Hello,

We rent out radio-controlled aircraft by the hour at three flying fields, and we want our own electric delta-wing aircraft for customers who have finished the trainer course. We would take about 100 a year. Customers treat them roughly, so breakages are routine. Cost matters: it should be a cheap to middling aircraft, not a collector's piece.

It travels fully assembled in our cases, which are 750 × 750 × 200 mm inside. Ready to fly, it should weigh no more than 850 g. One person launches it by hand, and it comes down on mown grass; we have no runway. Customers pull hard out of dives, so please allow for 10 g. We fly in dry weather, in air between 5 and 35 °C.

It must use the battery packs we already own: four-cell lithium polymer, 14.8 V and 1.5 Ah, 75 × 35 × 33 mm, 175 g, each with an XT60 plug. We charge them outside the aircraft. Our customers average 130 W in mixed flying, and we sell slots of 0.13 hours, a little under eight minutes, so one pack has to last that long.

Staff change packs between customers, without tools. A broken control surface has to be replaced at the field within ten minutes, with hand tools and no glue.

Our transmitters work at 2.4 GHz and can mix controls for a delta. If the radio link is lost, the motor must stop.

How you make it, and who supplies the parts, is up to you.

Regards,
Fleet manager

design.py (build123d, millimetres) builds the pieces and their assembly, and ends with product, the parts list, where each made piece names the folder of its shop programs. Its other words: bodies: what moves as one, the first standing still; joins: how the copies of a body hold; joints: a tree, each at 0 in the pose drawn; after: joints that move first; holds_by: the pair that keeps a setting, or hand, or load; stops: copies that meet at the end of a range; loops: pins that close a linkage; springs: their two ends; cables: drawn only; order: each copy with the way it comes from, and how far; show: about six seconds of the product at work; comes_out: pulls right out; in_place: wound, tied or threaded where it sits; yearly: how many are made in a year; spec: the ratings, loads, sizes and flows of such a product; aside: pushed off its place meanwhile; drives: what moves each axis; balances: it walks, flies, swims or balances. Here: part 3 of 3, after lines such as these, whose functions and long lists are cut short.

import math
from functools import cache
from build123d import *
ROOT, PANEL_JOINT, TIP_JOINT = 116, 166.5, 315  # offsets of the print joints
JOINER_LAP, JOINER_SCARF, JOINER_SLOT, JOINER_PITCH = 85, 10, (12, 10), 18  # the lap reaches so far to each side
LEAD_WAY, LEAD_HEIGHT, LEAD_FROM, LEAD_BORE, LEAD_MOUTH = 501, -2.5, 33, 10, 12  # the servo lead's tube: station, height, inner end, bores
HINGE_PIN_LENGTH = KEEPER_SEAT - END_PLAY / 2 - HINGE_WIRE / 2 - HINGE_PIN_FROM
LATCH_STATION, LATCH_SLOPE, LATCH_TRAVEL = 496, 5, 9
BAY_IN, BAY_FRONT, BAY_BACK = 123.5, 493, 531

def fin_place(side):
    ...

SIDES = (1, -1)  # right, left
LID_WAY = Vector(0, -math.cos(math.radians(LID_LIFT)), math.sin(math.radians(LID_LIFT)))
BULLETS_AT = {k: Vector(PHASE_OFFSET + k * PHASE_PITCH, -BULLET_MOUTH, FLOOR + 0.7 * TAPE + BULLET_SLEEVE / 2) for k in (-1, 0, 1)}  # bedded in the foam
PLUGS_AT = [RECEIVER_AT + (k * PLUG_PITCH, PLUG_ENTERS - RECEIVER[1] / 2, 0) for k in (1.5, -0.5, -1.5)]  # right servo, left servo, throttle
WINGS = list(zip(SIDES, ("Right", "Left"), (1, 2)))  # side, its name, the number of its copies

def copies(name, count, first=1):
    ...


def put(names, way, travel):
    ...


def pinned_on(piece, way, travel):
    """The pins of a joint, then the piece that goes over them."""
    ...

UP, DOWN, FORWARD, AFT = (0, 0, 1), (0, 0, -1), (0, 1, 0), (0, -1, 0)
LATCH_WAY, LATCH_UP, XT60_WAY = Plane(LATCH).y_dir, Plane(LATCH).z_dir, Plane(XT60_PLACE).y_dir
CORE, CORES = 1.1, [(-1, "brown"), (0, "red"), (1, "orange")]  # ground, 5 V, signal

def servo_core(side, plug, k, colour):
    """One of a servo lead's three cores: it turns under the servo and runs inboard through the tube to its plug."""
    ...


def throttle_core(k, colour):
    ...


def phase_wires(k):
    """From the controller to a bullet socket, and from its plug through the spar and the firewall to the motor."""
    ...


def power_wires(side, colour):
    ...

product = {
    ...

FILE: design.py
    "drives": [{"joint": "propeller", "by": ["Motor stator-1", "Motor bell-1"], "rated": 0.1, "peak": 0.15, "speed": 24000 * 6},
               *({"joint": f"{name.lower()} servo", "by": [f"Servo case-{k}", f"Servo output-{k}"], "rated": 0.06, "peak": 0.18, "speed": 600} for _, name, k in WINGS)],
    # 14.8 V, 30 A peak: battery - XT60 pair - speed controller (40 A), on two wires of 14 AWG; controller - bullet plugs - motor on three of 18 AWG.
    # 5 V, 3 A: the controller's regulator - throttle lead - receiver; receiver - each servo (0.8 A stalled) on its three-wire lead, through the wing root.
    # Each servo reads its own potentiometer. Throttle cut and the receiver's failsafe stop the motor; pulling the XT60 isolates the aircraft.
    "cables": [
        *power_wires(1, "red"), *power_wires(-1, "black"),
        *(wire for k in BULLETS_AT for wire in phase_wires(k)),
        *(servo_core(side, plug, *core) for side, plug in zip(SIDES, PLUGS_AT) for core in CORES),
        *(throttle_core(*core) for core in CORES),
    ],
    "order": [
        {"group": "airframe", "steps": [
            {"put": ["Mid body-1"]},
            *pinned_on("Tail body-1", AFT, 20), *pinned_on("Fore body-1", FORWARD, 20), *pinned_on("Nose-1", FORWARD, 20),
            {"group": "firewall", "steps": [{"put": ["Firewall-1"]}, put(copies("Insert", 4), AFT, 10)]},
            put("@firewall", AFT, 30),
            *(put(f"Wing joiner-{k}", (side, 0, 0), ROOT + JOINER_LAP + 5) for side, _, k in WINGS),
            *(put(f"Lead tube-{k}", (side, 0, 0), BAY_IN - LEAD_FROM) for side, _, k in WINGS), put(copies("Magnet", 2), UP, 20),
            *(step for side, name, k in WINGS for out, inward in [((side, 0, 0), (-side, 0, 0))] for step in (
                *pinned_on(f"{name} inner wing-1", out, 80), *pinned_on(f"{name} outer wing-1", out, 30), *pinned_on(f"{name} wing tip-1", out, 20),
                put(f"{name} servo frame-1", UP, 30),
                {"group": f"{name} elevon", "steps": [{"put": [f"{name} elevon-1"]}, put(f"Horn-{k}", UP, 15), put(f"Stopper-{k}", inward, 10), put(f"Stopper nut, thread lock-{k}", out, 5)]},
                put(f"@{name} elevon", AFT, 70),
                put(f"Hinge pin-{k}", out, HINGE_PIN_LENGTH + 10), put(f"Keeper screw-{k}", out, 15),
                {"group": f"{name} servo", "steps": [
                    {"put": [f"{name} servo cover-1"]}, put([f"Servo case-{k}", f"Servo output-{k}", f"Servo arm-{k}"], DOWN, 30),
                    put(copies("Servo screw", 2, 2 * k - 1), out, 25), put(f"Arm screw-{k}", out, 10)]},
                put(f"@{name} servo", UP, 30),
                put(copies("Cover screw", 3, 3 * k - 2), UP, 15),
                {"put": [f"Pushrod-{k}"], "in_place": "threaded"},  # the Z-bend is hooked into the arm, then the end slides into the stopper
                put(f"Set screw, thread lock-{k}", inward, 8))),
            {"group": "motor", "steps": [{"put": ["Motor mount-1"]}, put(["Motor base-1", "Motor stator-1", *copies("Motor bearing", 2), "Motor bell-1"], AFT, 10),
                                         put(copies("Motor screw, thread lock", 4), FORWARD, 15)]},
            put("@motor", AFT, 30), put(copies("Spring washer", 4), AFT, 40), put(copies("Mount screw", 4), AFT, 40),
            {"group": "tray", "steps": [{"put": ["Battery tray-1"]}, put("Power socket-1", XT60_WAY, 25), put(copies("Socket screw", 2), XT60_WAY, 15)]},
            {"put": ["@tray"], "path": [[0, 0, 4], [0, -20, 0], [0, 0, 70]]},
            put(copies("Tape", 3), UP, 70), put(["Speed controller-1", "Heat sink-1"], UP, 70), put("Receiver-1", UP, 70),
            put(copies("Bullet socket", 3), UP, 70),
            *({"put": [name], "path": [[0, -10, 0], [0, 0, 70]]} for name in copies("Bullet plug", 3) + copies("Servo plug", 3)),
            *(put(f"Fin-{k}", Plane(fin_place(side)).z_dir, 30) for side, _, k in WINGS),
            put(["Propeller hub-1", *copies("Propeller blade", 2)], AFT, 40), put("Propeller nut-1", AFT, 25),
            # The open strap is laid through the tray's slots before that is glued in, and is only closed here
            put("Battery pad-1", UP, 70), put("Battery-1", UP, 70), {"put": ["Battery strap-1"], "in_place": "threaded"},
            {"put": ["Battery plug-1"], "path": [list(XT60_WAY * 10), [0, 0, 70]]}]},
        {"put": ["Latch housing-1"]}, put("Latch spring-1", -LATCH_WAY, 70), put("Latch bolt-1", -LATCH_WAY, 60),
        put("Rear lid-1", LATCH_UP, 20), put("Latch grip-1", LATCH_UP, 15), put(copies("Magnet", 2, 3), DOWN, 10), *pinned_on("Front lid-1", FORWARD, 20),
        {"put": ["@airframe"], "path": [list(LID_WAY * -20), [0, 0, -100]], "aside": {name: list(LATCH_WAY * LATCH_TRAVEL) for name in ("Latch bolt-1", "Latch grip-1")}},
    ],
    "show": [
        {"move": {"propeller": 720, "right servo": -45, "left servo": -45}, "seconds": 1.2},
        {"move": {"propeller": 1800, "right servo": 45, "left servo": 45}, "seconds": 1.2, "steady": True},
        {"move": {"propeller": 2880, "right servo": -45, "left servo": 45}, "seconds": 1.2, "steady": True},
        {"move": {"propeller": 3960, "right servo": 45, "left servo": -45}, "seconds": 1.2, "steady": True},
        {"move": {"propeller": 4680, "right servo": 0, "left servo": 0}, "seconds": 1.2},
    ],
    "balances": True,
    # Full throttle takes about 17 A for 7 N of thrust. With its shells foamed the aircraft weighs about 740 g and balances at station 373,
    # 7 % of the mean chord ahead of the neutral point; the strap's slots give 372 to 377. The stoppers set the elevons' slight up trim.
    "spec": {"grams": 720, "size": [680, 660, None], "volts": 14.8, "watts": 130, "run_hours": 0.13, "rpm": 24000},
}
